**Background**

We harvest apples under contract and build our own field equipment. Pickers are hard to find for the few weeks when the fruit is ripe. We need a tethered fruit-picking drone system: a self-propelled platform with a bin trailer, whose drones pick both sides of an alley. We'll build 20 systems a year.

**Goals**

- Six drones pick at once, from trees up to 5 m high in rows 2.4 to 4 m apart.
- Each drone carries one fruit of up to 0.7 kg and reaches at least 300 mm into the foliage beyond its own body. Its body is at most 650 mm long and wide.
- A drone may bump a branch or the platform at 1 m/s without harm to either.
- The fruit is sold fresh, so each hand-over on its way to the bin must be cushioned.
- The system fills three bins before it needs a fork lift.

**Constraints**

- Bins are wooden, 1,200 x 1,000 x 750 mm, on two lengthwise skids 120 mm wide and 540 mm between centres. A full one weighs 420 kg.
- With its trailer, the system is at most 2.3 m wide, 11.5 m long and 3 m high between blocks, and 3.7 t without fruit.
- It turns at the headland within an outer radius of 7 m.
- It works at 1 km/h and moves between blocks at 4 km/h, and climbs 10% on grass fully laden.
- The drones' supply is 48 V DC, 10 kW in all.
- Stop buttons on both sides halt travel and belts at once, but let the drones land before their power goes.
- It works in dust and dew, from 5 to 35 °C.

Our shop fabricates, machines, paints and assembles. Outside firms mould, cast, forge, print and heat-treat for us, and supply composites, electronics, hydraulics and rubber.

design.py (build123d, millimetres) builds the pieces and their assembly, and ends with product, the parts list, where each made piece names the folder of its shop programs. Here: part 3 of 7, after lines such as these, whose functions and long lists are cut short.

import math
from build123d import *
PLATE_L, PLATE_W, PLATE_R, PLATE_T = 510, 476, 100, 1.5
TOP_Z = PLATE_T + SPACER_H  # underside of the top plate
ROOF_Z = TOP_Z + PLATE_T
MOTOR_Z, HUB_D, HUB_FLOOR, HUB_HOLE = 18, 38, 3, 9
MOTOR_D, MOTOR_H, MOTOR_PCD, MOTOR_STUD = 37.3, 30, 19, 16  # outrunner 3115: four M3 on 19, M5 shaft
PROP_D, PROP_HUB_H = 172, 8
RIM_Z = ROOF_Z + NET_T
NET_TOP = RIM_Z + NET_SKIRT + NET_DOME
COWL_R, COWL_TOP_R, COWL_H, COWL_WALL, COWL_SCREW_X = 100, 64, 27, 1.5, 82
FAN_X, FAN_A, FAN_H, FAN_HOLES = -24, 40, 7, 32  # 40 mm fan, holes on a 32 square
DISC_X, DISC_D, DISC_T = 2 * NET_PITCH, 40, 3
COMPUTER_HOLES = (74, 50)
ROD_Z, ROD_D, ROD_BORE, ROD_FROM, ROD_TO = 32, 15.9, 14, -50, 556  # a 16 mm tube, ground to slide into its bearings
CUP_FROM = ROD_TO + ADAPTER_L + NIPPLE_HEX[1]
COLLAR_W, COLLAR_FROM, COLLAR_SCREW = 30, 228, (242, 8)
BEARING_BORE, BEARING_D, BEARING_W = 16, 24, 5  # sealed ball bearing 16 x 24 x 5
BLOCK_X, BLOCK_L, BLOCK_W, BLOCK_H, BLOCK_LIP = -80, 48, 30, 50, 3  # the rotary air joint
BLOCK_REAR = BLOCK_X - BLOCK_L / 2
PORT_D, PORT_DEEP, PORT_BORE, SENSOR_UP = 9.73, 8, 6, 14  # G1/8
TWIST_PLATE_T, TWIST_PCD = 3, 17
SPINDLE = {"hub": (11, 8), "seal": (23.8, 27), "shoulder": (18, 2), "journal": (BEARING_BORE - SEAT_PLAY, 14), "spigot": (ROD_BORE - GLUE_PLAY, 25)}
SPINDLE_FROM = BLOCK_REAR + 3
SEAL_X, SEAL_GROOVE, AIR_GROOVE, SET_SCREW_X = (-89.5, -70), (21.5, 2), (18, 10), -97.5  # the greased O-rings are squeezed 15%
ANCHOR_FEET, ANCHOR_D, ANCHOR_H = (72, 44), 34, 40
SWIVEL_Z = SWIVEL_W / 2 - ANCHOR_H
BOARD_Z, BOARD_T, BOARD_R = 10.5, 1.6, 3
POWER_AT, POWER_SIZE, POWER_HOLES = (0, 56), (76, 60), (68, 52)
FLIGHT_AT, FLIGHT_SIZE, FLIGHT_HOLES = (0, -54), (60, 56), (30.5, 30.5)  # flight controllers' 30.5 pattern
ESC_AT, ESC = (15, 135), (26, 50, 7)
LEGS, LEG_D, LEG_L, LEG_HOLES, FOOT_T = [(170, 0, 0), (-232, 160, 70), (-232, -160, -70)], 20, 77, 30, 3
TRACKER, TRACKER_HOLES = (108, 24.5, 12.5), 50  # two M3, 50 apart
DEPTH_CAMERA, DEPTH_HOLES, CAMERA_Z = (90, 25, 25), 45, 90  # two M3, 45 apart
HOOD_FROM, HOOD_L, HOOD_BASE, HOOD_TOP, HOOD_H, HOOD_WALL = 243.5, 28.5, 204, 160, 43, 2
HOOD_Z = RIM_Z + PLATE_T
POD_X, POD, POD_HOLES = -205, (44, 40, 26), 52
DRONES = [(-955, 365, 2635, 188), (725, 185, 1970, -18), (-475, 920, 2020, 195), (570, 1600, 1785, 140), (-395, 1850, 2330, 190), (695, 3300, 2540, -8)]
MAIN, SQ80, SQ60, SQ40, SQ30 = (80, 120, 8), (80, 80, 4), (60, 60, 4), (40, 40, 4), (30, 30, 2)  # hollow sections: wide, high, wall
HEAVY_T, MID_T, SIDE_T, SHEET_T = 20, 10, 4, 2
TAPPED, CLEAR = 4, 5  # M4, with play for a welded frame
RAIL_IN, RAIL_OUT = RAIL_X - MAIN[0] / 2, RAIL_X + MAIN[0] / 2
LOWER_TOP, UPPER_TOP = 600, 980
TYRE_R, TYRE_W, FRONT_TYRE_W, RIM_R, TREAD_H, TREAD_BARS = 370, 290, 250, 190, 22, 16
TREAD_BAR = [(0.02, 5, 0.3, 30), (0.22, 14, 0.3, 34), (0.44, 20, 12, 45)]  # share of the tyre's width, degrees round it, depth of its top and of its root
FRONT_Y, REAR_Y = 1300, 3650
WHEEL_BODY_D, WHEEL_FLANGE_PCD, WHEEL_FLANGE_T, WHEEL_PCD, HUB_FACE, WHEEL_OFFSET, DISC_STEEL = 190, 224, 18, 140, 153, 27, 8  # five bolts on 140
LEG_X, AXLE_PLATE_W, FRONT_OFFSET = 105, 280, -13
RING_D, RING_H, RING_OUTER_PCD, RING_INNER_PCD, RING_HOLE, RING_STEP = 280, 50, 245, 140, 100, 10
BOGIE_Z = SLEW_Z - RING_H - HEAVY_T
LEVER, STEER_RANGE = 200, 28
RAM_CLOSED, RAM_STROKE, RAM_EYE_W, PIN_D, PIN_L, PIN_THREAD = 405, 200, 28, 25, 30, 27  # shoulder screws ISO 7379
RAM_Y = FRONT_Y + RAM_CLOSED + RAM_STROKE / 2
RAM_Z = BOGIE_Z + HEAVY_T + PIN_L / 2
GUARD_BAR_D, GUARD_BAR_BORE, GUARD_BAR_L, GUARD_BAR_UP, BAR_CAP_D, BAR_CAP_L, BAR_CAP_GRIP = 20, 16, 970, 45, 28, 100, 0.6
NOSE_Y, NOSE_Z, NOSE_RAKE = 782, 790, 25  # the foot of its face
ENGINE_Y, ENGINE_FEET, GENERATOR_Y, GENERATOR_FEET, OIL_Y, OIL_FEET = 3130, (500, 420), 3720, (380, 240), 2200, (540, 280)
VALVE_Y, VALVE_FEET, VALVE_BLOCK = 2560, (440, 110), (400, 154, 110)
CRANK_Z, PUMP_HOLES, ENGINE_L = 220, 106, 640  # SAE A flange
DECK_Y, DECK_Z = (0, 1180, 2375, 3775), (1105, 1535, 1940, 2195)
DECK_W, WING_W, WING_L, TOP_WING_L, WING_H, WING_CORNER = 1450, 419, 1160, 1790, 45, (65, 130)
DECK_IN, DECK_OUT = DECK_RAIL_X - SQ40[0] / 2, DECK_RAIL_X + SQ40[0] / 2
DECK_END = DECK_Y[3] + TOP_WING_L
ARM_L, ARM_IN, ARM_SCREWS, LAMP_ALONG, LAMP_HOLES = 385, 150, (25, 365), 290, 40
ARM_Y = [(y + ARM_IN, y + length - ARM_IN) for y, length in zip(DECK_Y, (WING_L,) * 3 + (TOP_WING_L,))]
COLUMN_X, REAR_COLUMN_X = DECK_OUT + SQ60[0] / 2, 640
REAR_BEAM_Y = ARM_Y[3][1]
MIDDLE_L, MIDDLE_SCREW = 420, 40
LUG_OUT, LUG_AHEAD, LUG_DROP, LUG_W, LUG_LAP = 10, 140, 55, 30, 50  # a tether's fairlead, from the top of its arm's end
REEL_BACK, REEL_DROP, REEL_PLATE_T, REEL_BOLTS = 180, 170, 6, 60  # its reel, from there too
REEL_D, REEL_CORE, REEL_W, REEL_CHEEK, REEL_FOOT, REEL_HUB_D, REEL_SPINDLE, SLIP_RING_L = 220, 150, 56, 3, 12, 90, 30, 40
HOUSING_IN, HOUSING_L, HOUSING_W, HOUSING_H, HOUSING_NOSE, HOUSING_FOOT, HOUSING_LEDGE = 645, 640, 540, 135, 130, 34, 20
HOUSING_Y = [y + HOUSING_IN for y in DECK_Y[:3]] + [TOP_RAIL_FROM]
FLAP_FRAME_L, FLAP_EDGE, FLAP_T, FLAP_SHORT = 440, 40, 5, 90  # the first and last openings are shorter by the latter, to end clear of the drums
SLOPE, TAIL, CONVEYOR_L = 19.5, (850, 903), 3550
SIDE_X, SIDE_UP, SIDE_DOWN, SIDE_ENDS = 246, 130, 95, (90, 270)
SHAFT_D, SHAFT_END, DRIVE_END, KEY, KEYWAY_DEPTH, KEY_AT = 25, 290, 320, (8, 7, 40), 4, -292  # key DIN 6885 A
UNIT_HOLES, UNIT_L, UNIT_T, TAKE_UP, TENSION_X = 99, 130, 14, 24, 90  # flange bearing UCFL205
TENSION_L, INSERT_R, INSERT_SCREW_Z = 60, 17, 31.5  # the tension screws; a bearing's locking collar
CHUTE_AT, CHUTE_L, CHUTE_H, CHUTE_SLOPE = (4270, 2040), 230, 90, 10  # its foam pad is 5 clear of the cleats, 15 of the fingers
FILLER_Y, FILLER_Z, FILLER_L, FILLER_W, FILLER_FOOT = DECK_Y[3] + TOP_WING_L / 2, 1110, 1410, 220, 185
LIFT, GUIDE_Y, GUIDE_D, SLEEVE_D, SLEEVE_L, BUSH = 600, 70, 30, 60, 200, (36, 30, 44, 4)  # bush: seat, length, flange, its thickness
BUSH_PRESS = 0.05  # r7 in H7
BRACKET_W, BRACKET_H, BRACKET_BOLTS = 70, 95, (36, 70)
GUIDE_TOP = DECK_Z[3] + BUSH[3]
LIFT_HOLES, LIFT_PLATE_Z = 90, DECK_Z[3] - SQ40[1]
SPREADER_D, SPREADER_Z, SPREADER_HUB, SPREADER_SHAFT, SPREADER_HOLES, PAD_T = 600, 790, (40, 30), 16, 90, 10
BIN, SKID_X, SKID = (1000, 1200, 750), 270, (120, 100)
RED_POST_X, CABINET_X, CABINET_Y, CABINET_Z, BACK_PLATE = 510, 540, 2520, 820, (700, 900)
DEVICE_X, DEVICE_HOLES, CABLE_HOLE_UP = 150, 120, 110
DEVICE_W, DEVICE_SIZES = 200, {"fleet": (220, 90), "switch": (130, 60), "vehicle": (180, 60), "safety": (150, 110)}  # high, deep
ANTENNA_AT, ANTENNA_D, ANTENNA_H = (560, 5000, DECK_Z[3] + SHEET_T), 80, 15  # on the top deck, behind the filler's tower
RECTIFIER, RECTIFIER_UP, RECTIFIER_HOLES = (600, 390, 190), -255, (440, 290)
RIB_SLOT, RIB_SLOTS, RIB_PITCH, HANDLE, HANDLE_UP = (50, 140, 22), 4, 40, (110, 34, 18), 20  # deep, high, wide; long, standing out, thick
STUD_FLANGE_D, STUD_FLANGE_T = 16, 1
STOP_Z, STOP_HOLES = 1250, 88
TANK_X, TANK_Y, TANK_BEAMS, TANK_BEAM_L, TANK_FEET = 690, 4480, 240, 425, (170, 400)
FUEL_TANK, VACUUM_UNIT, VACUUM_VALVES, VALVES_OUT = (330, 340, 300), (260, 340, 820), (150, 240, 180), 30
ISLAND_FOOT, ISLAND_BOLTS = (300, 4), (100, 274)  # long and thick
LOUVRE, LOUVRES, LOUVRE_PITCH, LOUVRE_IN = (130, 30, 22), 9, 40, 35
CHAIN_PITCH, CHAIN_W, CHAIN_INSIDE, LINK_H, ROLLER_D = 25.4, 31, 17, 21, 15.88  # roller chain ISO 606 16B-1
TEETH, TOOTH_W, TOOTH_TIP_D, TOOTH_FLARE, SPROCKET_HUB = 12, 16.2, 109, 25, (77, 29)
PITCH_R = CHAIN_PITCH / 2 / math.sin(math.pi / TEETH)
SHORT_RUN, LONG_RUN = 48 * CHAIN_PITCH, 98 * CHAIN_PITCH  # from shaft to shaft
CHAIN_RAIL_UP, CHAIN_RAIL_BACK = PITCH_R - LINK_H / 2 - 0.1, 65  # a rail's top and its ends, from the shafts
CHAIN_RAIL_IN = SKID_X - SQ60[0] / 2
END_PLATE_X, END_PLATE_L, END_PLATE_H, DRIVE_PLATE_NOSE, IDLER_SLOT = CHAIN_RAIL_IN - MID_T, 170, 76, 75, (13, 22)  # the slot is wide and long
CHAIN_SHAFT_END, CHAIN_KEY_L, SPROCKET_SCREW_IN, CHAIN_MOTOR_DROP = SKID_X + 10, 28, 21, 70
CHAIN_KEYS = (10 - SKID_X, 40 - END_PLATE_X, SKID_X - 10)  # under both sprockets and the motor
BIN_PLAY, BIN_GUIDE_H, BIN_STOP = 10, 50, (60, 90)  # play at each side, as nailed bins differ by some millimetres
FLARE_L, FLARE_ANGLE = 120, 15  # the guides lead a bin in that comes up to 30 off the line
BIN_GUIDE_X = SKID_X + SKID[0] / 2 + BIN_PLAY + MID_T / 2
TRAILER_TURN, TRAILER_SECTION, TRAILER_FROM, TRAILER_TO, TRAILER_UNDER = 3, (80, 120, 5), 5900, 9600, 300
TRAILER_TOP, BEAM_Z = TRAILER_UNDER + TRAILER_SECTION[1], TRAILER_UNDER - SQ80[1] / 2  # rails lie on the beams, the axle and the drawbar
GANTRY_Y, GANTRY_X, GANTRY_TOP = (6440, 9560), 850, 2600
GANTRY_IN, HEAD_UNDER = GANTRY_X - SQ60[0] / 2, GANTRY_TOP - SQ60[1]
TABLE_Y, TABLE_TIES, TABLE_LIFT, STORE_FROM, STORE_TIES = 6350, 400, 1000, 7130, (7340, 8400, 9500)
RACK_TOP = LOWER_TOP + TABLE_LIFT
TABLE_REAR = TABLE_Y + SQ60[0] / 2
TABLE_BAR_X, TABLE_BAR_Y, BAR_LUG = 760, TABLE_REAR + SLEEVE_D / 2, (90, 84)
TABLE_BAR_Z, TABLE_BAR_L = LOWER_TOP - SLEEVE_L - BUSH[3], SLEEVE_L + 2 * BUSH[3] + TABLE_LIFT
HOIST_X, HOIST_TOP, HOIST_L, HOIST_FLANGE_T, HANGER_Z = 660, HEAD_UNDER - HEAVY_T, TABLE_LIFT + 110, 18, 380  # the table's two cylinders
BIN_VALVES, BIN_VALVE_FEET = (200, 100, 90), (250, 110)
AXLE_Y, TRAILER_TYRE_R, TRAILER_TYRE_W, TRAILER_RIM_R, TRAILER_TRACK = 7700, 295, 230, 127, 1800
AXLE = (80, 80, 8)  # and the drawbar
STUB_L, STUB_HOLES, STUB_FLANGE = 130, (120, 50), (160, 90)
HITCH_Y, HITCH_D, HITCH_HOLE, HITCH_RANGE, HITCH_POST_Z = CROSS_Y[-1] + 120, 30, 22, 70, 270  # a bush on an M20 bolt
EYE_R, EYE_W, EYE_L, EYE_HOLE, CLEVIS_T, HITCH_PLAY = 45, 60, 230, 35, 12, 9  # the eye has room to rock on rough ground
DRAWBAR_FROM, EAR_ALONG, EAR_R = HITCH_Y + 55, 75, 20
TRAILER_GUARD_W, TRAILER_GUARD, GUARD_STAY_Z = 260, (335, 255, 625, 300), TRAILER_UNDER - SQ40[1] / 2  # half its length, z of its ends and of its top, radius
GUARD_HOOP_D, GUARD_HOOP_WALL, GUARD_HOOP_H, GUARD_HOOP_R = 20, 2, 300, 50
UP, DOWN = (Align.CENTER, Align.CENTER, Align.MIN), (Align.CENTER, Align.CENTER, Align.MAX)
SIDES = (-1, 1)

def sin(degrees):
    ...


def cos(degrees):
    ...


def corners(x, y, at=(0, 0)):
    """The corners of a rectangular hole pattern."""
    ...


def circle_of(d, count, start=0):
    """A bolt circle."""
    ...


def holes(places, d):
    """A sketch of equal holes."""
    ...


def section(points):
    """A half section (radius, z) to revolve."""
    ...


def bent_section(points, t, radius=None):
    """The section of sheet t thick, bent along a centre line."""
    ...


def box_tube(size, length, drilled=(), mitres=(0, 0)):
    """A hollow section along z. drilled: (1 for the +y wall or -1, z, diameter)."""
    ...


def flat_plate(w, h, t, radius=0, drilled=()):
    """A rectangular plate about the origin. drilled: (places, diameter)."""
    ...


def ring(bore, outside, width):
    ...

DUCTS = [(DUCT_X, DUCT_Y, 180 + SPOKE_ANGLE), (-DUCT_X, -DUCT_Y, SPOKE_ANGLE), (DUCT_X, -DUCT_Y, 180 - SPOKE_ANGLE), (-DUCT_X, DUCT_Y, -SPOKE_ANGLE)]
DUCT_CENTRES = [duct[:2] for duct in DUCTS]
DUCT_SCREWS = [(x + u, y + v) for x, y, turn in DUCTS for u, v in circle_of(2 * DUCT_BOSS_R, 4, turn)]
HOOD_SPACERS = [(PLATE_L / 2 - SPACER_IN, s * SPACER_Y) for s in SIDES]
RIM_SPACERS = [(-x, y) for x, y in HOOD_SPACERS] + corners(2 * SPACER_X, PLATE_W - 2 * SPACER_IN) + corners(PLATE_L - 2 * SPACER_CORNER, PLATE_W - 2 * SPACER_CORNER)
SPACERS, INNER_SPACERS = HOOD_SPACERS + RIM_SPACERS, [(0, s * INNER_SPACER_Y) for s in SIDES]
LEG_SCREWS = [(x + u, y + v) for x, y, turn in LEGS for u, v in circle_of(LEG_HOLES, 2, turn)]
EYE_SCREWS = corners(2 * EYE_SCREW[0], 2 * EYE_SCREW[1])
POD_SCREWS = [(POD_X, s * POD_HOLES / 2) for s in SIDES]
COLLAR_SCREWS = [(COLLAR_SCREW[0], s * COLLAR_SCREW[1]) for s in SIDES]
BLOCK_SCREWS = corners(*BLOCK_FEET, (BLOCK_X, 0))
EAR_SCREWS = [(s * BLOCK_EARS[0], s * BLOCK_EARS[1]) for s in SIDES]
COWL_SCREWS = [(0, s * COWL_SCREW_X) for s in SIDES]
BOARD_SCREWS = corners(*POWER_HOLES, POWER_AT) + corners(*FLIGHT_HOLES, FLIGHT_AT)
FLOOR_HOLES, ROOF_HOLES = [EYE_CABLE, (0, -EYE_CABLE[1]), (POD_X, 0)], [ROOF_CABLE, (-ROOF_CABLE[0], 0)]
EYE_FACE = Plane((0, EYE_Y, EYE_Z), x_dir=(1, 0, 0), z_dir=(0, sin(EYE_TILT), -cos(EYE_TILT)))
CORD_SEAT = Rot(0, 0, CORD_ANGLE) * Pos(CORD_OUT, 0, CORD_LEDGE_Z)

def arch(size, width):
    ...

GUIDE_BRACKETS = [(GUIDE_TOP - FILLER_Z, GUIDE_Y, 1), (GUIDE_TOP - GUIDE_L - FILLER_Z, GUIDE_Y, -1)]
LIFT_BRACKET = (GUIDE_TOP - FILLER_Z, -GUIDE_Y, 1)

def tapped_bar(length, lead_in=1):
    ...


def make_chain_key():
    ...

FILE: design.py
def make_chain_shaft():
    with BuildPart() as part:
        Cylinder(SHAFT_D / 2, 2 * CHAIN_SHAFT_END)
        chamfer(part.edges().filter_by(GeomType.CIRCLE), 1)
        with Locations(*[(0, 0, z) for z in CHAIN_KEYS]):
            add(make_chain_key(), mode=Mode.SUBTRACT)
    return part.part


def bin_guide(length, flares):
    """Along x, with its flared ends toward +y."""
    out = FLARE_L * sin(FLARE_ANGLE) / cos(FLARE_ANGLE)
    tail = [(length - FLARE_L, 0), (length, out)] if flares == 2 else [(length, 0)]
    with BuildPart() as guide:
        extrude(bent_section([(0, out), (FLARE_L, 0), *tail], MID_T, 2 * MID_T), BIN_GUIDE_H / 2, both=True)
    return guide.part


def make_short_bin_guide():
    return bin_guide(SHORT_RUN, 2)


def make_long_bin_guide():
    return bin_guide(STORE_TIES[-1] + SQ60[0] / 2 - STORE_FROM, 1)


def make_chain_tie():
    return box_tube(SQ60, 2 * CHAIN_RAIL_IN)


def make_chain_arm():
    return box_tube(SQ60, GANTRY_IN - RAIL_IN)


def make_guide_stay():
    return box_tube(SQ60, SQ60[0])


def make_stand():
    return box_tube(SQ60, LOWER_TOP - TRAILER_TOP)


def toothed_wheel(hub, bore):
    """The teeth lie about z = 0, and the hub under them."""
    seat = ROLLER_D / 2 + 0.2
    with BuildSketch() as gap:
        Circle(seat)
        root, side = -seat * sin(TOOTH_FLARE), seat * cos(TOOTH_FLARE)
        mouth = side + (seat - root) * sin(TOOTH_FLARE) / cos(TOOTH_FLARE)
        Polygon((root, -side), (seat, -mouth), (seat, mouth), (root, side), align=None)
    with BuildPart() as wheel:
        with BuildSketch():
            Circle(TOOTH_TIP_D / 2)
            with PolarLocations(PITCH_R, TEETH):
                add(gap.sketch, mode=Mode.SUBTRACT)
        extrude(amount=TOOTH_W / 2, both=True)
        Cylinder(SPROCKET_HUB[0] / 2, hub, align=DOWN)
        Cylinder(bore / 2, TOOTH_TIP_D, mode=Mode.SUBTRACT)
    return wheel.part


def make_sprocket():
    with BuildPart() as sprocket:
        add(toothed_wheel(SPROCKET_HUB[1], SHAFT_D))
        Box(SHAFT_D / 2 + KEY[1] - 3.7, KEY[0], TOOTH_TIP_D, align=(Align.MIN, Align.CENTER, Align.CENTER), mode=Mode.SUBTRACT)
        extrude(Plane.YZ * holes([(0, -SPROCKET_SCREW_IN)], 8), -SPROCKET_HUB[0], mode=Mode.SUBTRACT)
    return sprocket.part


def make_idler():
    return toothed_wheel(CHAIN_W / 2, 20.1)


IDLER_FOOT, IDLER_THREAD = CHAIN_RAIL_IN - SKID_X, 29


def make_idler_stud():
    inner, outer = -CHAIN_W / 2 - 0.1, TOOTH_W / 2 + 0.1
    with BuildPart() as stud:
        revolve(section([(0, IDLER_FOOT - IDLER_THREAD), (6, IDLER_FOOT - IDLER_THREAD), (6, IDLER_FOOT), (20, IDLER_FOOT), (20, inner), (10, inner), (10, outer), (15, outer), (15, outer + 4), (0, outer + 4)]), Axis.Z)
    return stud.part


def chain(run):
    clear = round(CHAIN_RAIL_BACK / CHAIN_PITCH)
    with BuildPart() as loop:
        with BuildSketch():
            with Locations((run / 2, 0)):
                SlotCenterToCenter(run, 2 * PITCH_R + LINK_H)
                SlotCenterToCenter(run, 2 * PITCH_R - LINK_H, mode=Mode.SUBTRACT)
        extrude(amount=CHAIN_W / 2, both=True)
        Box(3 * run, 2 * TOOTH_TIP_D, CHAIN_INSIDE, mode=Mode.SUBTRACT)
        with Locations((run / 2, 0)), GridLocations(CHAIN_PITCH, 2 * PITCH_R, round(run / CHAIN_PITCH) + 1 - 2 * clear, 2):
            Cylinder(ROLLER_D / 2, CHAIN_INSIDE)
    return loop.part


def make_short_chain():
    return chain(SHORT_RUN)


def make_long_chain():
    return chain(LONG_RUN)


def make_chain_motor():
    with BuildPart() as motor:
        add(oval_flange())
        with BuildSketch():  # the gear case
            with Locations((0, -CHAIN_MOTOR_DROP / 2)):
                SlotCenterToCenter(CHAIN_MOTOR_DROP, 66, rotation=90)
        extrude(amount=78)
        with Locations((0, -CHAIN_MOTOR_DROP)):
            Cylinder(31, 180, align=UP)
        revolve(section([(0, 0), (21.05, 0), (21.05, 11.95), (25.05, 11.95), (25.05, 20.05), (21.05, 20.05), (21.05, 78), (0, 78)]), Axis.Z, mode=Mode.SUBTRACT)
    return motor.part


# ---------------------------------------------------------------- the trailer
def make_trailer_rail():
    return box_tube(TRAILER_SECTION, TRAILER_TO - TRAILER_FROM)


def make_trailer_tie():
    return box_tube(SQ60, 2 * RAIL_IN)


def make_trailer_beam():
    return box_tube(SQ80, 2 * GANTRY_X + SQ80[0])


AXLE_L = TRAILER_TRACK - 2 * STUB_L - 2 * HEAVY_T


def make_axle_beam():
    return box_tube(AXLE, AXLE_L)


def make_drawbar():
    return box_tube(AXLE, GANTRY_Y[0] - SQ80[0] / 2 - DRAWBAR_FROM)


def make_drawbar_eye():
    with BuildPart() as eye:
        with BuildSketch():
            Circle(EYE_R)
            Rectangle(EYE_W, EYE_L, align=(Align.CENTER, Align.MIN))
            Circle(EYE_HOLE / 2, mode=Mode.SUBTRACT)
        extrude(amount=HEAVY_T)
    return eye.part


def make_stub_plate():
    low, high = BEAM_Z - AXLE[1] / 2 - 10 - TRAILER_TYRE_R, STUB_FLANGE[1] / 2 + 5
    with BuildPart() as plate:
        with BuildSketch():
            with Locations((0, low)):
                RectangleRounded(STUB_FLANGE[0] + 20, high - low, 15, align=(Align.CENTER, Align.MIN))
            add(holes(corners(*STUB_HOLES), 14.5), mode=Mode.SUBTRACT)
        extrude(amount=HEAVY_T)
    return plate.part


def make_gantry_post():
    return box_tube(SQ60, HEAD_UNDER - TRAILER_UNDER)


def make_gantry_head():
    return box_tube(SQ60, 2 * GANTRY_X + SQ60[0])


def make_gantry_side():
    return box_tube(SQ60, GANTRY_Y[1] - GANTRY_Y[0] - SQ60[0])


def make_bar_lug():
    """The origin is the guide bar's middle; x points to the post."""
    with BuildPart() as lug:
        with BuildSketch():
            with Locations((GANTRY_IN - TABLE_BAR_X, -SLEEVE_D / 2)):
                RectangleRounded(*BAR_LUG, 3, align=(Align.MAX, Align.MIN))
            Circle(13.5 / 2, mode=Mode.SUBTRACT)
        extrude(amount=MID_T)
    return lug.part


def make_table_bar():
    return tapped_bar(TABLE_BAR_L, lead_in=0)  # too long for the lathe, so its ends stay as sawn


def make_table_hanger():
    """Its foot's top is y = 0, its back x = 0."""
    reach = GANTRY_Y[0] - TABLE_REAR
    with BuildPart() as hanger:
        extrude(bent_section([(MID_T / 2, LOWER_TOP - 5 - HANGER_Z), (MID_T / 2, -MID_T / 2), (reach + 25, -MID_T / 2)], MID_T, 2 * MID_T), BRACKET_W / 2, both=True)
        extrude(Plane.XZ * holes([(reach, 0)], 13.5), MID_T, mode=Mode.SUBTRACT)
    return hanger.part


def make_hoist_pad():
    return flat_plate(LIFT_HOLES + 36, SQ60[0] - 10, HEAVY_T, 5, [(circle_of(LIFT_HOLES, 2), 10)])


def make_valve_plate():
    return flat_plate(BIN_VALVE_FEET[0] + 50, BIN_VALVE_FEET[1] + 50, MID_T, 10, [(corners(*BIN_VALVE_FEET), 10)])


def make_trailer_guard():
    return arch(TRAILER_GUARD, TRAILER_GUARD_W)


GUARD_X, GUARD_STAY_Y = TRAILER_TRACK / 2 - TRAILER_GUARD_W / 2, TRAILER_GUARD[0] + (SHEET_T + SQ40[0]) / 2
GUARD_HOOP_X = (TRAILER_GUARD_W - GUARD_HOOP_D) / 2 - 2


def make_guard_stay():
    return box_tube(SQ40, GUARD_X + TRAILER_GUARD_W - RAIL_IN)


def make_guard_hoop():
    with BuildPart() as hoop:
        with BuildLine(Plane.XZ):
            FilletPolyline((-GUARD_HOOP_X, 0), (-GUARD_HOOP_X, GUARD_HOOP_H), (GUARD_HOOP_X, GUARD_HOOP_H), (GUARD_HOOP_X, 0), radius=GUARD_HOOP_R)
        with BuildSketch():
            with Locations((-GUARD_HOOP_X, 0)):
                Circle(GUARD_HOOP_D / 2)
                Circle(GUARD_HOOP_D / 2 - GUARD_HOOP_WALL, mode=Mode.SUBTRACT)
        sweep()
    return hoop.part


# ---------------------------------------------------------------- the platform's bought units
def tyre_body(radius, width, seat, wall=18):
    w = width / 2
    with BuildPart() as body:
        with BuildSketch(Plane.XZ):
            with BuildLine():
                for inset in (0, wall):
                    bead, shoulder = w - 25 - inset, (radius - 16 - inset, w - 12 - inset)
                    for s in SIDES:
                        ThreePointArc((seat, s * bead), ((seat + radius) / 2, s * (w - inset)), (shoulder[0], s * shoulder[1]))
                    ThreePointArc((shoulder[0], -shoulder[1]), (radius - inset, 0), shoulder)
                for s in SIDES:
                    Line((seat, s * (w - 25)), (seat, s * (w - 25 - wall)))
            make_face()
        revolve(axis=Axis.Z)
    return body.part


def bar_tyre(width):
    with BuildPart() as bar:  # one of the tread's slanted bars, from the crown to the shoulder
        for share, turn, top, root in TREAD_BAR:
            with BuildSketch(Plane.XY.offset(share * width).rotated((0, 0, turn))):
                Polygon((TYRE_R - root, -22), (TYRE_R - top, -14), (TYRE_R - top, 14), (TYRE_R - root, 22), align=None)
        loft(ruled=True)
    with BuildPart() as tyre:
        add(tyre_body(TYRE_R - TREAD_H, width, RIM_R))
        with PolarLocations(0, TREAD_BARS):
            add(bar.part)
        with PolarLocations(0, TREAD_BARS, 180 / TREAD_BARS):
            add(bar.part.mirror(Plane.XY))
    return tyre.part


def make_tyre():
    return bar_tyre(TYRE_W)


def make_front_tyre():
    return bar_tyre(FRONT_TYRE_W)


def rim_section(seat, width, disc_from, bore):
    w = width / 2 - 25
    return section([(seat, -w), (seat - 0.5, -w - 8), (seat + 14, -w - 12), (seat + 14, -w - 17), (seat - 5, -w - 13), (seat - 5, disc_from), (bore / 2, disc_from), (bore / 2, disc_from + DISC_STEEL),
                    (seat - 5, disc_from + DISC_STEEL), (seat - 5, w + 13), (seat + 14, w + 17), (seat + 14, w + 12), (seat - 0.5, w + 8), (seat, w)])


def bolted_rim(width, offset):
    with BuildPart() as rim:
        revolve(rim_section(RIM_R, width, -offset, 94.2), Axis.Z)
        extrude(holes(circle_of(WHEEL_PCD, 5), 17.5), width / 2, both=True, mode=Mode.SUBTRACT)
    return rim.part


def make_rim():
    return bolted_rim(TYRE_W, WHEEL_OFFSET)


def make_front_rim():
    return bolted_rim(FRONT_TYRE_W, FRONT_OFFSET)


def make_wheel_motor():
    r = WHEEL_BODY_D / 2
    with BuildPart() as motor:
        revolve(section([(0, -88), (r - 15, -88), (r, -73), (r, 0), (132, 0), (132, WHEEL_FLANGE_T), (80, WHEEL_FLANGE_T), (70, 122), (30.05, 122), (30.05, 100.05), (40.05, 100.05), (40.05, 79.95), (30.05, 79.95), (30.05, 60), (0, 60)]), Axis.Z)
        extrude(holes(circle_of(WHEEL_FLANGE_PCD, 4, 45), 17.5), WHEEL_FLANGE_T, mode=Mode.SUBTRACT)
    return motor.part


def make_wheel_hub():
    with BuildPart() as hub:
        revolve(section([(0, 60.1), (30, 60.1), (30, 80), (40, 80), (40, 100), (30, 100), (30, HUB_FACE - 25), (85, HUB_FACE - 25), (85, HUB_FACE), (47, HUB_FACE), (47, HUB_FACE + 14), (0, HUB_FACE + 14)]), Axis.Z)
        extrude(Pos(0, 0, HUB_FACE) * holes(circle_of(WHEEL_PCD, 5), 16), -25, mode=Mode.SUBTRACT)
    return hub.part


def make_slewing_outer_ring():
    with BuildPart() as part:
        revolve(section([(100.05, RING_STEP), (RING_D / 2, RING_STEP), (RING_D / 2, RING_H), (100.05, RING_H), (100.05, 31.05), (106.05, 31.05), (106.05, 18.95), (100.05, 18.95)]), Axis.Z)
        extrude(holes(circle_of(RING_OUTER_PCD, 8, 22.5), 13.5), RING_H, mode=Mode.SUBTRACT)
    return part.part


def make_slewing_inner_ring():
    with BuildPart() as part:
        revolve(section([(RING_HOLE / 2, 0), (100, 0), (100, 19), (106, 19), (106, 31), (100, 31), (100, RING_H - RING_STEP), (RING_HOLE / 2, RING_H - RING_STEP)]), Axis.Z)
        extrude(holes(circle_of(RING_INNER_PCD, 6, 30), 12), 25, mode=Mode.SUBTRACT)
    return part.part


def ram_eye(z, way):
    with BuildPart() as eye:
        with BuildSketch(Plane.XZ):
            with Locations((0, z)):
                Circle(25)
                with Locations((0, way * 15)):
                    Rectangle(40, 30)
                Circle(PIN_D / 2 + 0.1, mode=Mode.SUBTRACT)
        extrude(amount=RAM_EYE_W / 2, both=True)
    return eye.part


def make_steering_barrel():
    front = RAM_CLOSED - 41
    with BuildPart() as barrel:
        revolve(section([(0, 29), (30, 29), (30, front), (15.05, front), (15.05, front - 73), (25, front - 73), (25, 51), (0, 51)]), Axis.Z)
        add(ram_eye(0, 1))
        with Locations(*[Location((27, 0, z), (0, 90, 0)) for z in (55, front - 73)]):  # oil ports, G3/8
            Cylinder(12, 13, align=UP)
    return barrel.part


def make_steering_rod():
    with BuildPart() as rod:
        revolve(section([(0, 51), (24.95, 51), (24.95, 91), (15, 91), (15, RAM_CLOSED - 27), (0, RAM_CLOSED - 27)]), Axis.Z)
        add(ram_eye(RAM_CLOSED, -1))
    return rod.part


def make_shoulder_screw():
    with BuildPart() as screw:
        revolve(section([(0, -PIN_L - PIN_THREAD), (10, -PIN_L - PIN_THREAD), (10, -PIN_L), (PIN_D / 2, -PIN_L), (PIN_D / 2, 0), (18, 0), (18, 16), (0, 16)]), Axis.Z)
        with BuildSketch(Plane.XY.offset(16)):
            RegularPolygon(6, 6, major_radius=False)
        extrude(amount=-9, mode=Mode.SUBTRACT)
    return screw.part


def make_lift_barrel():
    with BuildPart() as barrel:
        revolve(section([(0, -LIFT - 110), (25, -LIFT - 110), (25, 0), (12.55, 0), (12.55, -55), (20, -55), (20, -LIFT - 90), (0, -LIFT - 90)]), Axis.Z)
        add(Pos(0, 0, -18) * flat_plate(52, LIFT_HOLES + 26, 18, 10, [([(0, 0)], 26), (circle_of(LIFT_HOLES, 2, 90), 10)]))
    return barrel.part


def make_lift_rod():
    top = GUIDE_TOP - LIFT_PLATE_Z
    with BuildPart() as rod:
        revolve(section([(0, -LIFT - 90), (19.95, -LIFT - 90), (19.95, -LIFT - 55), (12.5, -LIFT - 55), (12.5, top), (6, top), (6, top - 25), (0, top - 25)]), Axis.Z)
    return rod.part


def make_hoist_barrel():
    """It hangs from its flange at z = 0."""
    with BuildPart() as barrel:
        revolve(section([(0, 0), (25, 0), (25, -HOIST_L), (12.55, -HOIST_L), (12.55, 55 - HOIST_L), (20, 55 - HOIST_L), (20, -20), (0, -20)]), Axis.Z)
        add(Pos(0, 0, -HOIST_FLANGE_T) * flat_plate(LIFT_HOLES + 26, 52, HOIST_FLANGE_T, 10, [(circle_of(LIFT_HOLES, 2), 11)]))
    return barrel.part


def make_hoist_rod():
    end = HANGER_Z - HOIST_TOP
    with BuildPart() as rod:
        revolve(section([(0, 90 - HOIST_L), (19.95, 90 - HOIST_L), (19.95, 55 - HOIST_L), (12.5, 55 - HOIST_L), (12.5, end), (6, end), (6, end + 25), (0, end + 25)]), Axis.Z)
    return rod.part


def make_guide_bush():
    seat, length, flange, t = BUSH
    with BuildPart() as bush:
        revolve(section([(GUIDE_D / 2 + 0.04, t), (flange / 2, t), (flange / 2, 0), ((seat + BUSH_PRESS) / 2, 0), ((seat + BUSH_PRESS) / 2, t - length), (GUIDE_D / 2 + 0.04, t - length)]), Axis.Z)
    return bush.part


def oval_flange():
    with BuildPart() as flange:
        with BuildSketch():
            Circle(34)
            add(holes(circle_of(UNIT_HOLES, 2), UNIT_L - UNIT_HOLES))
            with BuildLine():
                Polyline((-55, 14), (-12, 31), (12, 31), (55, 14), (55, -14), (12, -31), (-12, -31), (-55, -14), close=True)
            make_face()
            add(holes(circle_of(UNIT_HOLES, 2), 14), mode=Mode.SUBTRACT)
        extrude(amount=UNIT_T)
    return flange.part


def make_bearing_housing():
    with BuildPart() as housing:
        add(oval_flange())
        Cylinder(32, 27, align=UP)
        revolve(section([(0, 0), (17.05, 0), (17.05, 11.95), (21.05, 11.95), (21.05, 20.05), (17.05, 20.05), (17.05, 27), (0, 27)]), Axis.Z, mode=Mode.SUBTRACT)
    return housing.part


def make_bearing_insert():
    with BuildPart() as insert:
        revolve(section([(SHAFT_D / 2, 2), (INSERT_R, 2), (INSERT_R, 12), (21, 12), (21, 20), (INSERT_R, 20), (INSERT_R, 36), (SHAFT_D / 2, 36)]), Axis.Z)
        extrude(Plane.XZ * holes([(0, INSERT_SCREW_Z)], 6), INSERT_R, mode=Mode.SUBTRACT)
    return insert.part


def make_belt_motor():
    with BuildPart() as motor:
        add(oval_flange())
        revolve(section([(0, 0), (33, 0), (33, 85), (40, 90), (40, 150), (34, 155), (34, 190), (0, 190)]), Axis.Z)
        revolve(section([(0, 0), (21.05, 0), (21.05, 11.95), (25.05, 11.95), (25.05, 20.05), (21.05, 20.05), (21.05, 78), (0, 78)]), Axis.Z, mode=Mode.SUBTRACT)
    return motor.part


def make_belt_motor_sleeve():
    with BuildPart() as sleeve:
        revolve(section([(SHAFT_D / 2, 2), (21, 2), (21, 12), (25, 12), (25, 20), (21, 20), (21, 76), (SHAFT_D / 2, 76)]), Axis.Z)
        Box(SHAFT_D / 2 + KEY[1] - 3.7, KEY[0], 80, align=(Align.MIN, Align.CENTER, Align.MIN), mode=Mode.SUBTRACT)
    return sleeve.part


SPREADER_MOTOR_L = FILLER_Z - FILLER_FOOT - SPREADER_Z - SPREADER_HUB[1] - 5


def make_spreader_motor():
    with BuildPart() as motor:
        add(flat_plate(SPREADER_HOLES + 22, 64, 14, 12, [(circle_of(SPREADER_HOLES, 2), 8)]))
        Cylinder(30, SPREADER_MOTOR_L, align=UP)
        with Locations((0, 0, SPREADER_MOTOR_L)):
            Cylinder(SPREADER_SHAFT / 2 + 0.05, 30, align=DOWN, mode=Mode.SUBTRACT)
    return motor.part


def make_spreader_shaft():
    with BuildPart() as part:
        with Locations((0, 0, SPREADER_MOTOR_L - 30)):
            Cylinder(SPREADER_SHAFT / 2, 65, align=UP)
        with Locations((SPREADER_SHAFT - 2, 0, SPREADER_MOTOR_L + 8)):
            Box(SPREADER_SHAFT, SPREADER_SHAFT, 30, align=UP, mode=Mode.SUBTRACT)
    return part.part


def feet(pattern):
    return flat_plate(pattern[0] + 44, pattern[1] + 44, MID_T, 12, [(corners(*pattern), 11)])


def make_engine():
    front = -ENGINE_L / 2
    with BuildPart() as engine:
        add(feet(ENGINE_FEET))
        with Locations((0, 0, MID_T)):
            Box(240, 420, 110, align=UP)  # sump
        with Locations((0, -20, 110)):
            Box(300, ENGINE_L - 40, 300, align=UP)  # block
        with Locations((0, -20, 410)):
            Box(220, 420, 110, align=UP)  # head
        with BuildSketch(Plane.XY.offset(520)):
            with Locations((0, -20)):
                RectangleRounded(150, 380, 40)
        extrude(amount=60, taper=10)  # rocker cover
        with Locations(Location((0, -front, CRANK_Z), (90, 0, 0))):
            Cylinder(190, 70, align=UP)  # flywheel housing
        with Locations(Location((-170, 0, 520), (90, 0, 0)), Location((170, 0, 520), (90, 0, 0))):
            Cylinder(68, 360)  # air cleaner and silencer
        with Locations((0, front - 30, 330)):
            Box(480, 80, 430, align=UP)  # radiator
            with Locations((0, -40, 215)), GridLocations(40, 0, 11, 1):
                Box(20, 12, 350, mode=Mode.SUBTRACT)
        extrude(Plane((0, front, CRANK_Z), x_dir=(1, 0, 0), z_dir=(0, 1, 0)) * holes(circle_of(PUMP_HOLES, 2), 10), 22, mode=Mode.SUBTRACT)
    return engine.part


def make_generator():
    with BuildPart() as generator:
        add(feet(GENERATOR_FEET))
        Box(240, GENERATOR_FEET[1], CRANK_Z, align=UP)
        with Locations(Location((0, ENGINE_Y + ENGINE_L / 2 - GENERATOR_Y, CRANK_Z), (-90, 0, 0))):
            Cylinder(185, 50, align=UP)
            Cylinder(160, 470, align=UP)
        with Locations((0, 60, CRANK_Z + 120)):
            Box(220, 200, 130, align=UP)  # terminal box
    return generator.part


def make_pump():
    with BuildPart() as pump:
        add(flat_plate(PUMP_HOLES + 26, 96, 14, 20, [(circle_of(PUMP_HOLES, 2), 11)]))
        Cylinder(38, 60, align=UP)
        with Locations((0, 0, 50), (0, 0, 200)):
            Box(78, 150, 140, align=UP)
        Cylinder(35, 220, align=UP)
    return pump.part


def make_valve_block():
    w, l, h = VALVE_BLOCK
    with BuildPart() as block:
        add(feet(VALVE_FEET))
        Box(w, l, h, align=UP)
        with Locations((0, l / 4, h)), GridLocations(42, 0, 9, 1):
            Cylinder(16, 20, align=UP)  # solenoids
    return block.part


def make_bin_valves():
    w, l, h = BIN_VALVES
    with BuildPart() as block:
        add(feet(BIN_VALVE_FEET))
        Box(w, l, h, align=UP)
        with Locations((0, 0, h)), GridLocations(w / 4, 0, 4, 1):
            Cylinder(16, 20, align=UP)  # solenoids
    return block.part


def tank(size, pattern):
    w, l, h = size
    with BuildPart() as part:
        add(flat_plate(w, l, h, 30))
        fillet(part.edges().group_by(Axis.Z)[-1], 20)
        with Locations((0, 0, h)):
            Cylinder(35, 30, align=UP)  # filler cap
        add(feet(pattern))
        with Locations((0, 0, MID_T)):
            add(flat_plate(w - 6, l - 6, h - 2 * MID_T, 27), mode=Mode.SUBTRACT)
    return part.part

def make_oil_tank():
    return tank((480, 400, 420), OIL_FEET)


def make_fuel_tank():
    return tank(FUEL_TANK, TANK_FEET)


def make_vacuum_unit():
    w, l, h = VACUUM_UNIT
    with BuildPart() as unit:
        add(feet(TANK_FEET))
        add(flat_plate(w, l, h, 8))
        extrude(Pos(0, 0, h) * holes(corners(*ISLAND_BOLTS, (VALVES_OUT, 0)), 8), -18, mode=Mode.SUBTRACT)
        with Locations(*[(-LOUVRE_IN, s * l / 2, h - LOUVRE_PITCH * (k + 1)) for k in range(LOUVRES) for s in SIDES]):
            Box(LOUVRE[0], 2 * LOUVRE[1], LOUVRE[2], mode=Mode.SUBTRACT)
    return unit.part


def make_vacuum_valves():
    """The island seals on a port in the pump's case."""
    with BuildPart() as valves:
        add(flat_plate(*VACUUM_VALVES, 15))
        fillet(valves.edges().group_by(Axis.Z)[-1], 10)
        add(flat_plate(VACUUM_VALVES[0], *ISLAND_FOOT, 8, [(corners(*ISLAND_BOLTS), 9)]))
    return valves.part


def make_rectifier():
    w, h, deep = RECTIFIER
    with BuildPart() as part:
        add(flat_plate(w, h, deep, 6))
        with Locations(*[(s * w / 2, 15 + (RIB_SLOT[1] - h) / 2, deep / 2 + RIB_PITCH * (k - (RIB_SLOTS - 1) / 2)) for k in range(RIB_SLOTS) for s in SIDES]):
            Box(2 * RIB_SLOT[0], *RIB_SLOT[1:], mode=Mode.SUBTRACT)  # between the cooling ribs
        extrude(holes(corners(*RECTIFIER_HOLES), 8), 16, mode=Mode.SUBTRACT)
    return part.part


def make_rectifier_handle():
    length, out, thick = HANDLE
    with BuildPart() as handle:
        extrude(Plane.XZ * bent_section([(-length / 2, 0), (-length / 2, out), (length / 2, out), (length / 2, 0)], thick / 2), thick / 2, both=True)
    return handle.part


def device(high, deep):
    with BuildPart() as part:
        add(flat_plate(DEVICE_W, high, deep, 5))
        with Locations((0, 0, deep)), GridLocations(24, 0, 8, 1):
            Box(10, high - 30, 16, mode=Mode.SUBTRACT)
        extrude(holes(circle_of(DEVICE_HOLES, 2), 8), 16, mode=Mode.SUBTRACT)
    return part.part


def make_fleet_computer():
    return device(*DEVICE_SIZES["fleet"])


def make_antenna():
    with BuildPart() as antenna:
        Cylinder(ANTENNA_D / 2, ANTENNA_H, align=UP)
        fillet(antenna.edges().sort_by(Axis.Z)[-1], 5)
    return antenna.part


def make_network_switch():
    return device(*DEVICE_SIZES["switch"])


def make_vehicle_controller():
    return device(*DEVICE_SIZES["vehicle"])


def make_safety_unit():
    return device(*DEVICE_SIZES["safety"])


def make_weld_stud():
    with BuildPart() as stud:
        Cylinder(STUD_FLANGE_D / 2, STUD_FLANGE_T, align=UP)  # its face is masked from the paint, for an earth lug to bear on
        Cylinder(3, 16, align=UP)
    return stud.part


def make_earth_lug():
    with BuildPart() as lug:
        with BuildSketch():
            Circle(6)
            Rectangle(12.8, 4.8, align=(Align.MIN, Align.CENTER))
            Circle(3.2, mode=Mode.SUBTRACT)
        extrude(amount=1)
        with BuildSketch(Plane.YZ.offset(12.2)):
            with Locations((0, 2.8)):
                Circle(2.8)
                Circle(1.8, mode=Mode.SUBTRACT)
        extrude(amount=6.2)
    return lug.part


def make_bar_cap():
    with BuildPart() as cap:
        with Locations((0, 0, 4)):
            Cylinder(BAR_CAP_D / 2, BAR_CAP_L, align=DOWN)
        fillet(cap.edges().group_by(Axis.Z)[-1], 6)
        Cylinder((GUARD_BAR_D - BAR_CAP_GRIP) / 2, BAR_CAP_L, align=DOWN, mode=Mode.SUBTRACT)
    return cap.part


def make_reel_hub():
    """Its foot, its spindle, and the case of its slip rings and rotary air joint."""
    r, spindle, far = REEL_HUB_D / 2, REEL_SPINDLE / 2, REEL_FOOT + REEL_W + 0.2
    with BuildPart() as hub:
        revolve(section([(0, 0), (r, 0), (r, REEL_FOOT), (spindle, REEL_FOOT), (spindle, far), (r, far), (r, far + SLIP_RING_L - 6), (r - 6, far + SLIP_RING_L), (0, far + SLIP_RING_L)]), Axis.Z)
        extrude(holes(circle_of(REEL_BOLTS, 2), 8), REEL_FOOT, mode=Mode.SUBTRACT)
    return hub.part


def make_reel_drum():  # its spring lies in its core
    half = [(REEL_SPINDLE / 2 + 0.05, 0), (REEL_D / 2, 0), (REEL_D / 2, REEL_CHEEK), (REEL_CORE / 2, REEL_CHEEK)]
    with BuildPart() as drum:
        revolve(section(half + [(r, REEL_W - z) for r, z in half[::-1]]), Axis.Z)
    return drum.part


def make_stop_station():
    with BuildPart() as station:
        add(flat_plate(40, STOP_HOLES + 16, 4, 5, [(circle_of(STOP_HOLES, 2, 90), CLEAR)]))
        add(flat_plate(68, 68, 53, 6))
        Cylinder(14.75, 64, align=UP)
    return station.part


def make_stop_button():
    with BuildPart() as button:
        revolve(section([(0, 64), (11, 64), (11, 72), (20, 74), (20, 81), (12, 86), (0, 87)]), Axis.Z)
    return button.part


def make_work_lamp():
    with BuildPart() as lamp:
        add(Pos(0, 0, -4) * flat_plate(56, 24, 4, 3, [(circle_of(LAMP_HOLES, 2), CLEAR)]))
        Box(16, 16, 70, align=DOWN)
        with BuildSketch(Plane.XZ):
            with Locations((0, -104)):
                RectangleRounded(96, 78, 10)
        extrude(amount=-8)
        with BuildSketch(Plane.XZ.offset(-8)):
            with Locations((0, -104)):
                RectangleRounded(96, 78, 10)
        extrude(amount=-34, taper=18)
    return lamp.part


def make_trailer_stub():
    with BuildPart() as stub:
        add(flat_plate(*STUB_FLANGE, 16, 10, [(corners(*STUB_HOLES), 12)]))
        revolve(section([(0, 0), (25, 0), (25, 60), (17.5, 60), (17.5, 165.1), (24, 165.1), (24, 178), (0, 178)]), Axis.Z)
    return stub.part


def make_trailer_rim():
    with BuildPart() as rim:
        revolve(rim_section(TRAILER_RIM_R, TRAILER_TYRE_W, 0, 70), Axis.Z)
        with Locations((0, 0, 60.05 - STUB_L)):
            add(ring(35.1, 76, 105))
    return rim.part


def make_trailer_tyre():
    return tyre_body(TRAILER_TYRE_R, TRAILER_TYRE_W, TRAILER_RIM_R, 14)


def make_bin():
    w, l, h = BIN
    with BuildPart() as crate:
        with Locations((0, 0, SKID[1])):
            Box(w, l, h - SKID[1], align=UP)
        with Locations((0, 0, 125)):
            Box(w - 50, l - 50, h, align=UP, mode=Mode.SUBTRACT)
        with GridLocations(2 * SKID_X, 0, 2, 1):
            Box(SKID[0], l, SKID[1], align=UP)
        with Locations(*[(0, 0, 125 + 155 * k) for k in (1, 2, 3)]):  # gaps between the boards
            Box(w + 2, l - 200, 15, mode=Mode.SUBTRACT)
            Box(w - 200, l + 2, 15, mode=Mode.SUBTRACT)
    return crate.part


# ---------------------------------------------------------------- where the copies stand
X, Y, Z = Vector(1, 0, 0), Vector(0, 1, 0), Vector(0, 0, 1)
HERE, FLIP = Location(), Rot(180, 0, 0)


def facing(at, way, x=None):
    """A place whose z points that way; unless x is given, its y points up."""
    return Location(Plane(at, x_dir=Z.cross(way) if x is None else x, z_dir=way))


def on(places, z=0, turn=HERE):
    return [Pos(x, y, z) * turn for x, y in places]


def each(frames, *places):
    return [frame * place for frame in frames for place in places]


DUCT_AT = [Pos(x, y) * Rot(0, 0, turn) for x, y, turn in DUCTS]
ROD_AT = facing((0, 0, ROD_Z), X)
EYES = [Rot(0, 0, turn) * Location(EYE_FACE) for turn in (0, 180)]
CAMERA_AT = facing((HOOD_FROM + HOOD_L - DEPTH_CAMERA[2] - 0.5, 0, CAMERA_Z), X)
TWIST_AT = ROD_AT * Pos(0, 0, BLOCK_REAR - TWIST_PLATE_T)
PROP_Z = MOTOR_Z + MOTOR_H
BEARINGS = [ROD_AT * Pos(0, 0, x) for x in (BLOCK_REAR + BLOCK_L - BLOCK_LIP - BEARING_W, COLLAR_FROM)]
UNDER_SCREWS = LEG_SCREWS + EYE_SCREWS + POD_SCREWS

IN_DRONE = {
    "Bottom plate": [HERE],
    "Top plate": [Pos(0, 0, TOP_Z)],
    "Floor grommet": on(FLOOR_HOLES, PLATE_T),
    "Roof grommet": on(ROOF_HOLES, ROOF_Z),
    "Net": [Pos(0, 0, ROOF_Z)],
    "Net rim": [Pos(0, 0, RIM_Z)],
    "Net disc": [Pos(DISC_X, 0, NET_TOP)],
    "Disc screw": [Pos(DISC_X, 0, NET_TOP + DISC_T)],
    "Bumper": [HERE],
    "Spacer": on(SPACERS + INNER_SPACERS, PLATE_T),
    "Plate screw": on(SPACERS + INNER_SPACERS + BLOCK_SCREWS, 0, FLIP),
    "Roof screw": on(INNER_SPACERS, ROOF_Z),
    "Rim screw": on(RIM_SPACERS, HOOD_Z) + on(HOOD_SPACERS, HOOD_Z + HOOD_WALL),
    "Duct": DUCT_AT,
    "Duct screw": on(DUCT_SCREWS + COLLAR_SCREWS, 0, FLIP),
    "Motor stator": each(DUCT_AT, Pos(0, 0, MOTOR_Z)),
    "Motor bell": each(DUCT_AT, Pos(0, 0, MOTOR_Z)),
    "Motor screw": each(DUCT_AT, *on(circle_of(MOTOR_PCD, 4), MOTOR_Z - HUB_FLOOR, FLIP)),
    "Left propeller": each(DUCT_AT[:2], Pos(0, 0, PROP_Z) * Rot(0, 0, 45)),
    "Right propeller": each(DUCT_AT[2:], Pos(0, 0, PROP_Z) * Rot(0, 0, 45)),
    "Propeller nut": each(DUCT_AT, Pos(0, 0, PROP_Z + PROP_HUB_H)),
    "Motor controller": on([(math.copysign(ESC_AT[0], x), math.copysign(ESC_AT[1], y)) for x, y in DUCT_CENTRES], PLATE_T),
    "Board tray": [HERE],
    "Power board": [Pos(*POWER_AT, BOARD_Z)],
    "Flight board": [Pos(*FLIGHT_AT, BOARD_Z)],
    "Board screw": on(BOARD_SCREWS, BOARD_Z + BOARD_T),
    "Computer": [Pos(0, 0, ROOF_Z)],
    "Computer screw": on(corners(*COMPUTER_HOLES), TOP_Z, FLIP),
    "Cowl": [Pos(0, 0, ROOF_Z)],
    "Cowl screw": on(COWL_SCREWS, TOP_Z, FLIP),
    "Fan": [Pos(FAN_X, 0, ROOF_Z + COWL_H - COWL_WALL - FAN_H)],
    "Fan screw": on(corners(FAN_HOLES, FAN_HOLES, (FAN_X, 0)), ROOF_Z + COWL_H),
    "Camera hood": [Pos(HOOD_FROM, 0, HOOD_Z)],
    "Depth camera": [CAMERA_AT],
    "Depth window": [CAMERA_AT],
    "Camera bracket": [Rot(0, 0, turn) for turn in (0, 180)],
    "Tracking camera": EYES,
    "Tracking window": EYES,
    "Camera screw": each([CAMERA_AT], *on(circle_of(DEPTH_HOLES, 2), -FOOT_T, FLIP)) + each(EYES, *on(circle_of(TRACKER_HOLES, 2), -FOOT_T, FLIP)),
    "Leg": [Pos(x, y) * Rot(0, 0, turn) for x, y, turn in LEGS],
    "Sensor pod": [Pos(POD_X, 0)],
    "Range finder": [Pos(POD_X, 0, 2 - POD[2])],
    "Foot screw": on(UNDER_SCREWS, -FOOT_T, FLIP),
    "Foot nut": on(UNDER_SCREWS, PLATE_T),
    "Tether anchor": [HERE],
    "Anchor screw": on(corners(*ANCHOR_FEET), -FOOT_T, FLIP),
    "Anchor socket": [Pos(0, 0, SWIVEL_Z)],
    "Anchor ball": [Pos(0, 0, SWIVEL_Z)],
    "Cord stop": [CORD_SEAT],
    "Collar": [HERE],
    "Swivel block": [ROD_AT * Pos(0, 0, BLOCK_REAR)],
    "Hose fitting": [Pos(BLOCK_X, 0, PLATE_T) * FLIP],
    "Vacuum sensor": [facing((BLOCK_X, BLOCK_W / 2, PLATE_T + SENSOR_UP), Y)],
    "Bearing outer ring": BEARINGS,
    "Bearing inner ring": BEARINGS,
    "Twist plate": [TWIST_AT],
    "Twist motor": [TWIST_AT],
    "Twist shaft": [TWIST_AT],
    "Twist motor screw": each([TWIST_AT], *on(circle_of(TWIST_PCD, 2, 135), TWIST_PLATE_T)),
    "Twist plate screw": each([TWIST_AT], *on(EAR_SCREWS, 0, FLIP)),
    "Spindle": [ROD_AT * Pos(0, 0, SPINDLE_FROM)],
    "Spindle set screw": [facing((SET_SCREW_X, SPINDLE["hub"][0] / 2, ROD_Z), Y)],
    "O ring": [ROD_AT * Pos(0, 0, x) for x in SEAL_X],
    "Rod": [ROD_AT * Pos(0, 0, ROD_FROM)],
    "Cup adapter": [ROD_AT * Pos(0, 0, ROD_TO)],
    "Cup nipple": [ROD_AT * Pos(0, 0, CUP_FROM)],
    "Cup": [ROD_AT * Pos(0, 0, CUP_FROM)],
}
DRONE_AT = [Pos(x, y, z) * Rot(0, 0, heading) for x, y, z, heading in DRONES]

WHEELS = [facing((s * x, y, TYRE_R), s * X) for x, y in ((LEG_X, FRONT_Y), (RAIL_OUT + HEAVY_T, REAR_Y)) for s in SIDES]
WHEEL_CENTRES = each(WHEELS[:2], Pos(0, 0, HUB_FACE + FRONT_OFFSET)) + each(WHEELS[2:], Pos(0, 0, HUB_FACE + WHEEL_OFFSET))
RING_AT = Pos(0, FRONT_Y, BOGIE_Z + HEAVY_T)
NOSE_AT = Pos(0, NOSE_Y, NOSE_Z) * Rot(NOSE_RAKE, 0, 0)
GUARD_BAR_AT = NOSE_AT * Pos(0, -(SIDE_T + GUARD_BAR_D) / 2, GUARD_BAR_UP)
RAM_AT = facing((LEVER, RAM_Y, RAM_Z), -Y)
CONVEYOR = facing((0, *TAIL), X, Y * cos(SLOPE) + Z * sin(SLOPE))
CHUTE = facing((0, *CHUTE_AT), Y * cos(CHUTE_SLOPE) - Z * sin(CHUTE_SLOPE), -X)
FILLER = facing((0, FILLER_Y, FILLER_Z), X, Z)
DRUMS = [CONVEYOR, FILLER, CONVEYOR * Pos(CONVEYOR_L, 0), FILLER * Pos(FILLER_L, 0)]  # two idle, two driven
OUTSIDE = {s: (HERE if s > 0 else FLIP) * Pos(0, 0, SIDE_X + SIDE_T) for s in SIDES}
BEARING_SEATS = each(DRUMS[:2], OUTSIDE[-1], OUTSIDE[1]) + each(DRUMS[2:], OUTSIDE[1])
MOTOR_SEATS = each(DRUMS[2:], OUTSIDE[-1])
BRACKETS = [FILLER * facing((x, y, s * (SIDE_X + SIDE_T)), (s * Z).cross(way * X), s * Z) for x, y, way in GUIDE_BRACKETS + [LIFT_BRACKET] for s in SIDES]
BRACKET_BOLT_AT = each(BRACKETS, *[facing((0, BRACKET_BOLTS[1], s * BRACKET_BOLTS[0] / 2), X) for s in SIDES])
GUIDES = [(s * COLUMN_X, FILLER_Y - GUIDE_Y) for s in SIDES]
LIFTS = [Pos(s * COLUMN_X, FILLER_Y + GUIDE_Y, LIFT_PLATE_Z) * Rot(0, 0, 90 + 90 * s) for s in SIDES]  # a cylinder at each side, so that the filler hangs square in its guides
SPREADER_AT = Pos(0, FILLER_Y, FILLER_Z - FILLER_FOOT)
CABINETS = [facing((s * CABINET_X, CABINET_Y, CABINET_Z), s * X) for s in SIDES]
STOPS = [facing((s * x, y + way * SQ60[1] / 2, STOP_Z), way * Y) for x, y, way in ((RED_POST_X, ARM_Y[1][1], -1), (REAR_COLUMN_X, REAR_BEAM_Y, 1)) for s in SIDES]
ARMS = [facing((s * DECK_OUT, y, z - SQ40[1] / 2), s * X) for ys, z in zip(ARM_Y, DECK_Z) for y in ys for s in SIDES]
FRONT_ARMS = [(s, ys[0], z) for ys, z in zip(ARM_Y, DECK_Z) for s in SIDES]
ARM_ENDS = [(s, Vector(s * (DECK_OUT + ARM_L), y, z)) for s, y, z in FRONT_ARMS[:len(DRONES)]]
GRIPS = [end + (s * LUG_OUT, -LUG_AHEAD, -LUG_DROP) for s, end in ARM_ENDS]
REELS = [facing(end + (0, REEL_BACK, -REEL_DROP), -s * X) for s, end in ARM_ENDS]
LAMPS = [Pos(s * (DECK_OUT + LAMP_ALONG), y, z - SQ40[1]) for s, y, z in FRONT_ARMS[:6]]
WINGS = [Pos(s * (DECK_W / 2 - WING_W), sum(ys) / 2, z + SHEET_T) * Rot(0, 0, 90 - 90 * s) * FLIP for ys, z in zip(ARM_Y, DECK_Z) for s in SIDES]
MIDDLES = [Pos(0, y + MIDDLE_L / 2, z) for y, z in zip((*DECK_Y[:3], DECK_END - MIDDLE_L), DECK_Z)]
PANEL_X = COLUMN_X + SQ60[0] / 2
PANEL_AT = [facing((x, 0, 0), X) for x in (-PANEL_X - SHEET_T, PANEL_X)]
HOUSINGS = [Pos(0, y, z) for y, z in zip(HOUSING_Y, DECK_Z)]
FLAP_AT = Pos(0, HOUSING_NOSE + FLAP_FRAME_L / 2, HOUSING_H - SHEET_T)
TRAILER = Pos(0, HITCH_Y) * Rot(0, 0, TRAILER_TURN) * Pos(0, -HITCH_Y)
STUBS = [facing((s * (AXLE_L / 2 + HEAVY_T), AXLE_Y, TRAILER_TYRE_R), s * X) for s in SIDES]
TABLE_BARS = [(s * TABLE_BAR_X, TABLE_BAR_Y) for s in SIDES]
HOISTS = on([(s * HOIST_X, GANTRY_Y[0]) for s in SIDES], HOIST_TOP)
BIN_VALVES_AT = Pos(0, GANTRY_Y[0], TRAILER_UNDER + MID_T)
# Each bin conveyor's idlers: under the filler, on the table, in the store and on the rack
CHAIN_BEDS = [frame * facing((0, y, top - CHAIN_RAIL_UP), X, Y) for frame, y, top in
              ((HERE, FILLER_Y + 20 - SHORT_RUN / 2, LOWER_TOP), (TRAILER, TABLE_Y - SHORT_RUN / 2, LOWER_TOP), (TRAILER, STORE_FROM, LOWER_TOP), (TRAILER, STORE_FROM, RACK_TOP))]
CHAIN_HEADS = each(CHAIN_BEDS[:2], Pos(SHORT_RUN, 0)) + each(CHAIN_BEDS[2:], Pos(LONG_RUN, 0))
BOTH_CHAINS, BOTH_PLATES = [turn * Pos(0, 0, SKID_X) for turn in (FLIP, HERE)], [turn * Pos(0, 0, END_PLATE_X) for turn in (FLIP, HERE)]
CHAIN_RAILS = [facing((CHAIN_RAIL_BACK, CHAIN_RAIL_UP - SQ60[1] / 2, s * SKID_X), X) for s in SIDES]
BIN_GUIDES = [facing((0, CHAIN_RAIL_UP + BIN_GUIDE_H / 2, s * BIN_GUIDE_X), -s * Y, X) for s in SIDES]
CHAIN_MOTORS, CHAIN_BEARINGS = (each(CHAIN_HEADS, plate * FLIP) for plate in BOTH_PLATES)
SPROCKETS = each(CHAIN_HEADS, *BOTH_CHAINS)
CLEVIS_Z = (TRAILER_UNDER - HITCH_PLAY - CLEVIS_T, TRAILER_UNDER + HEAVY_T + HITCH_PLAY)
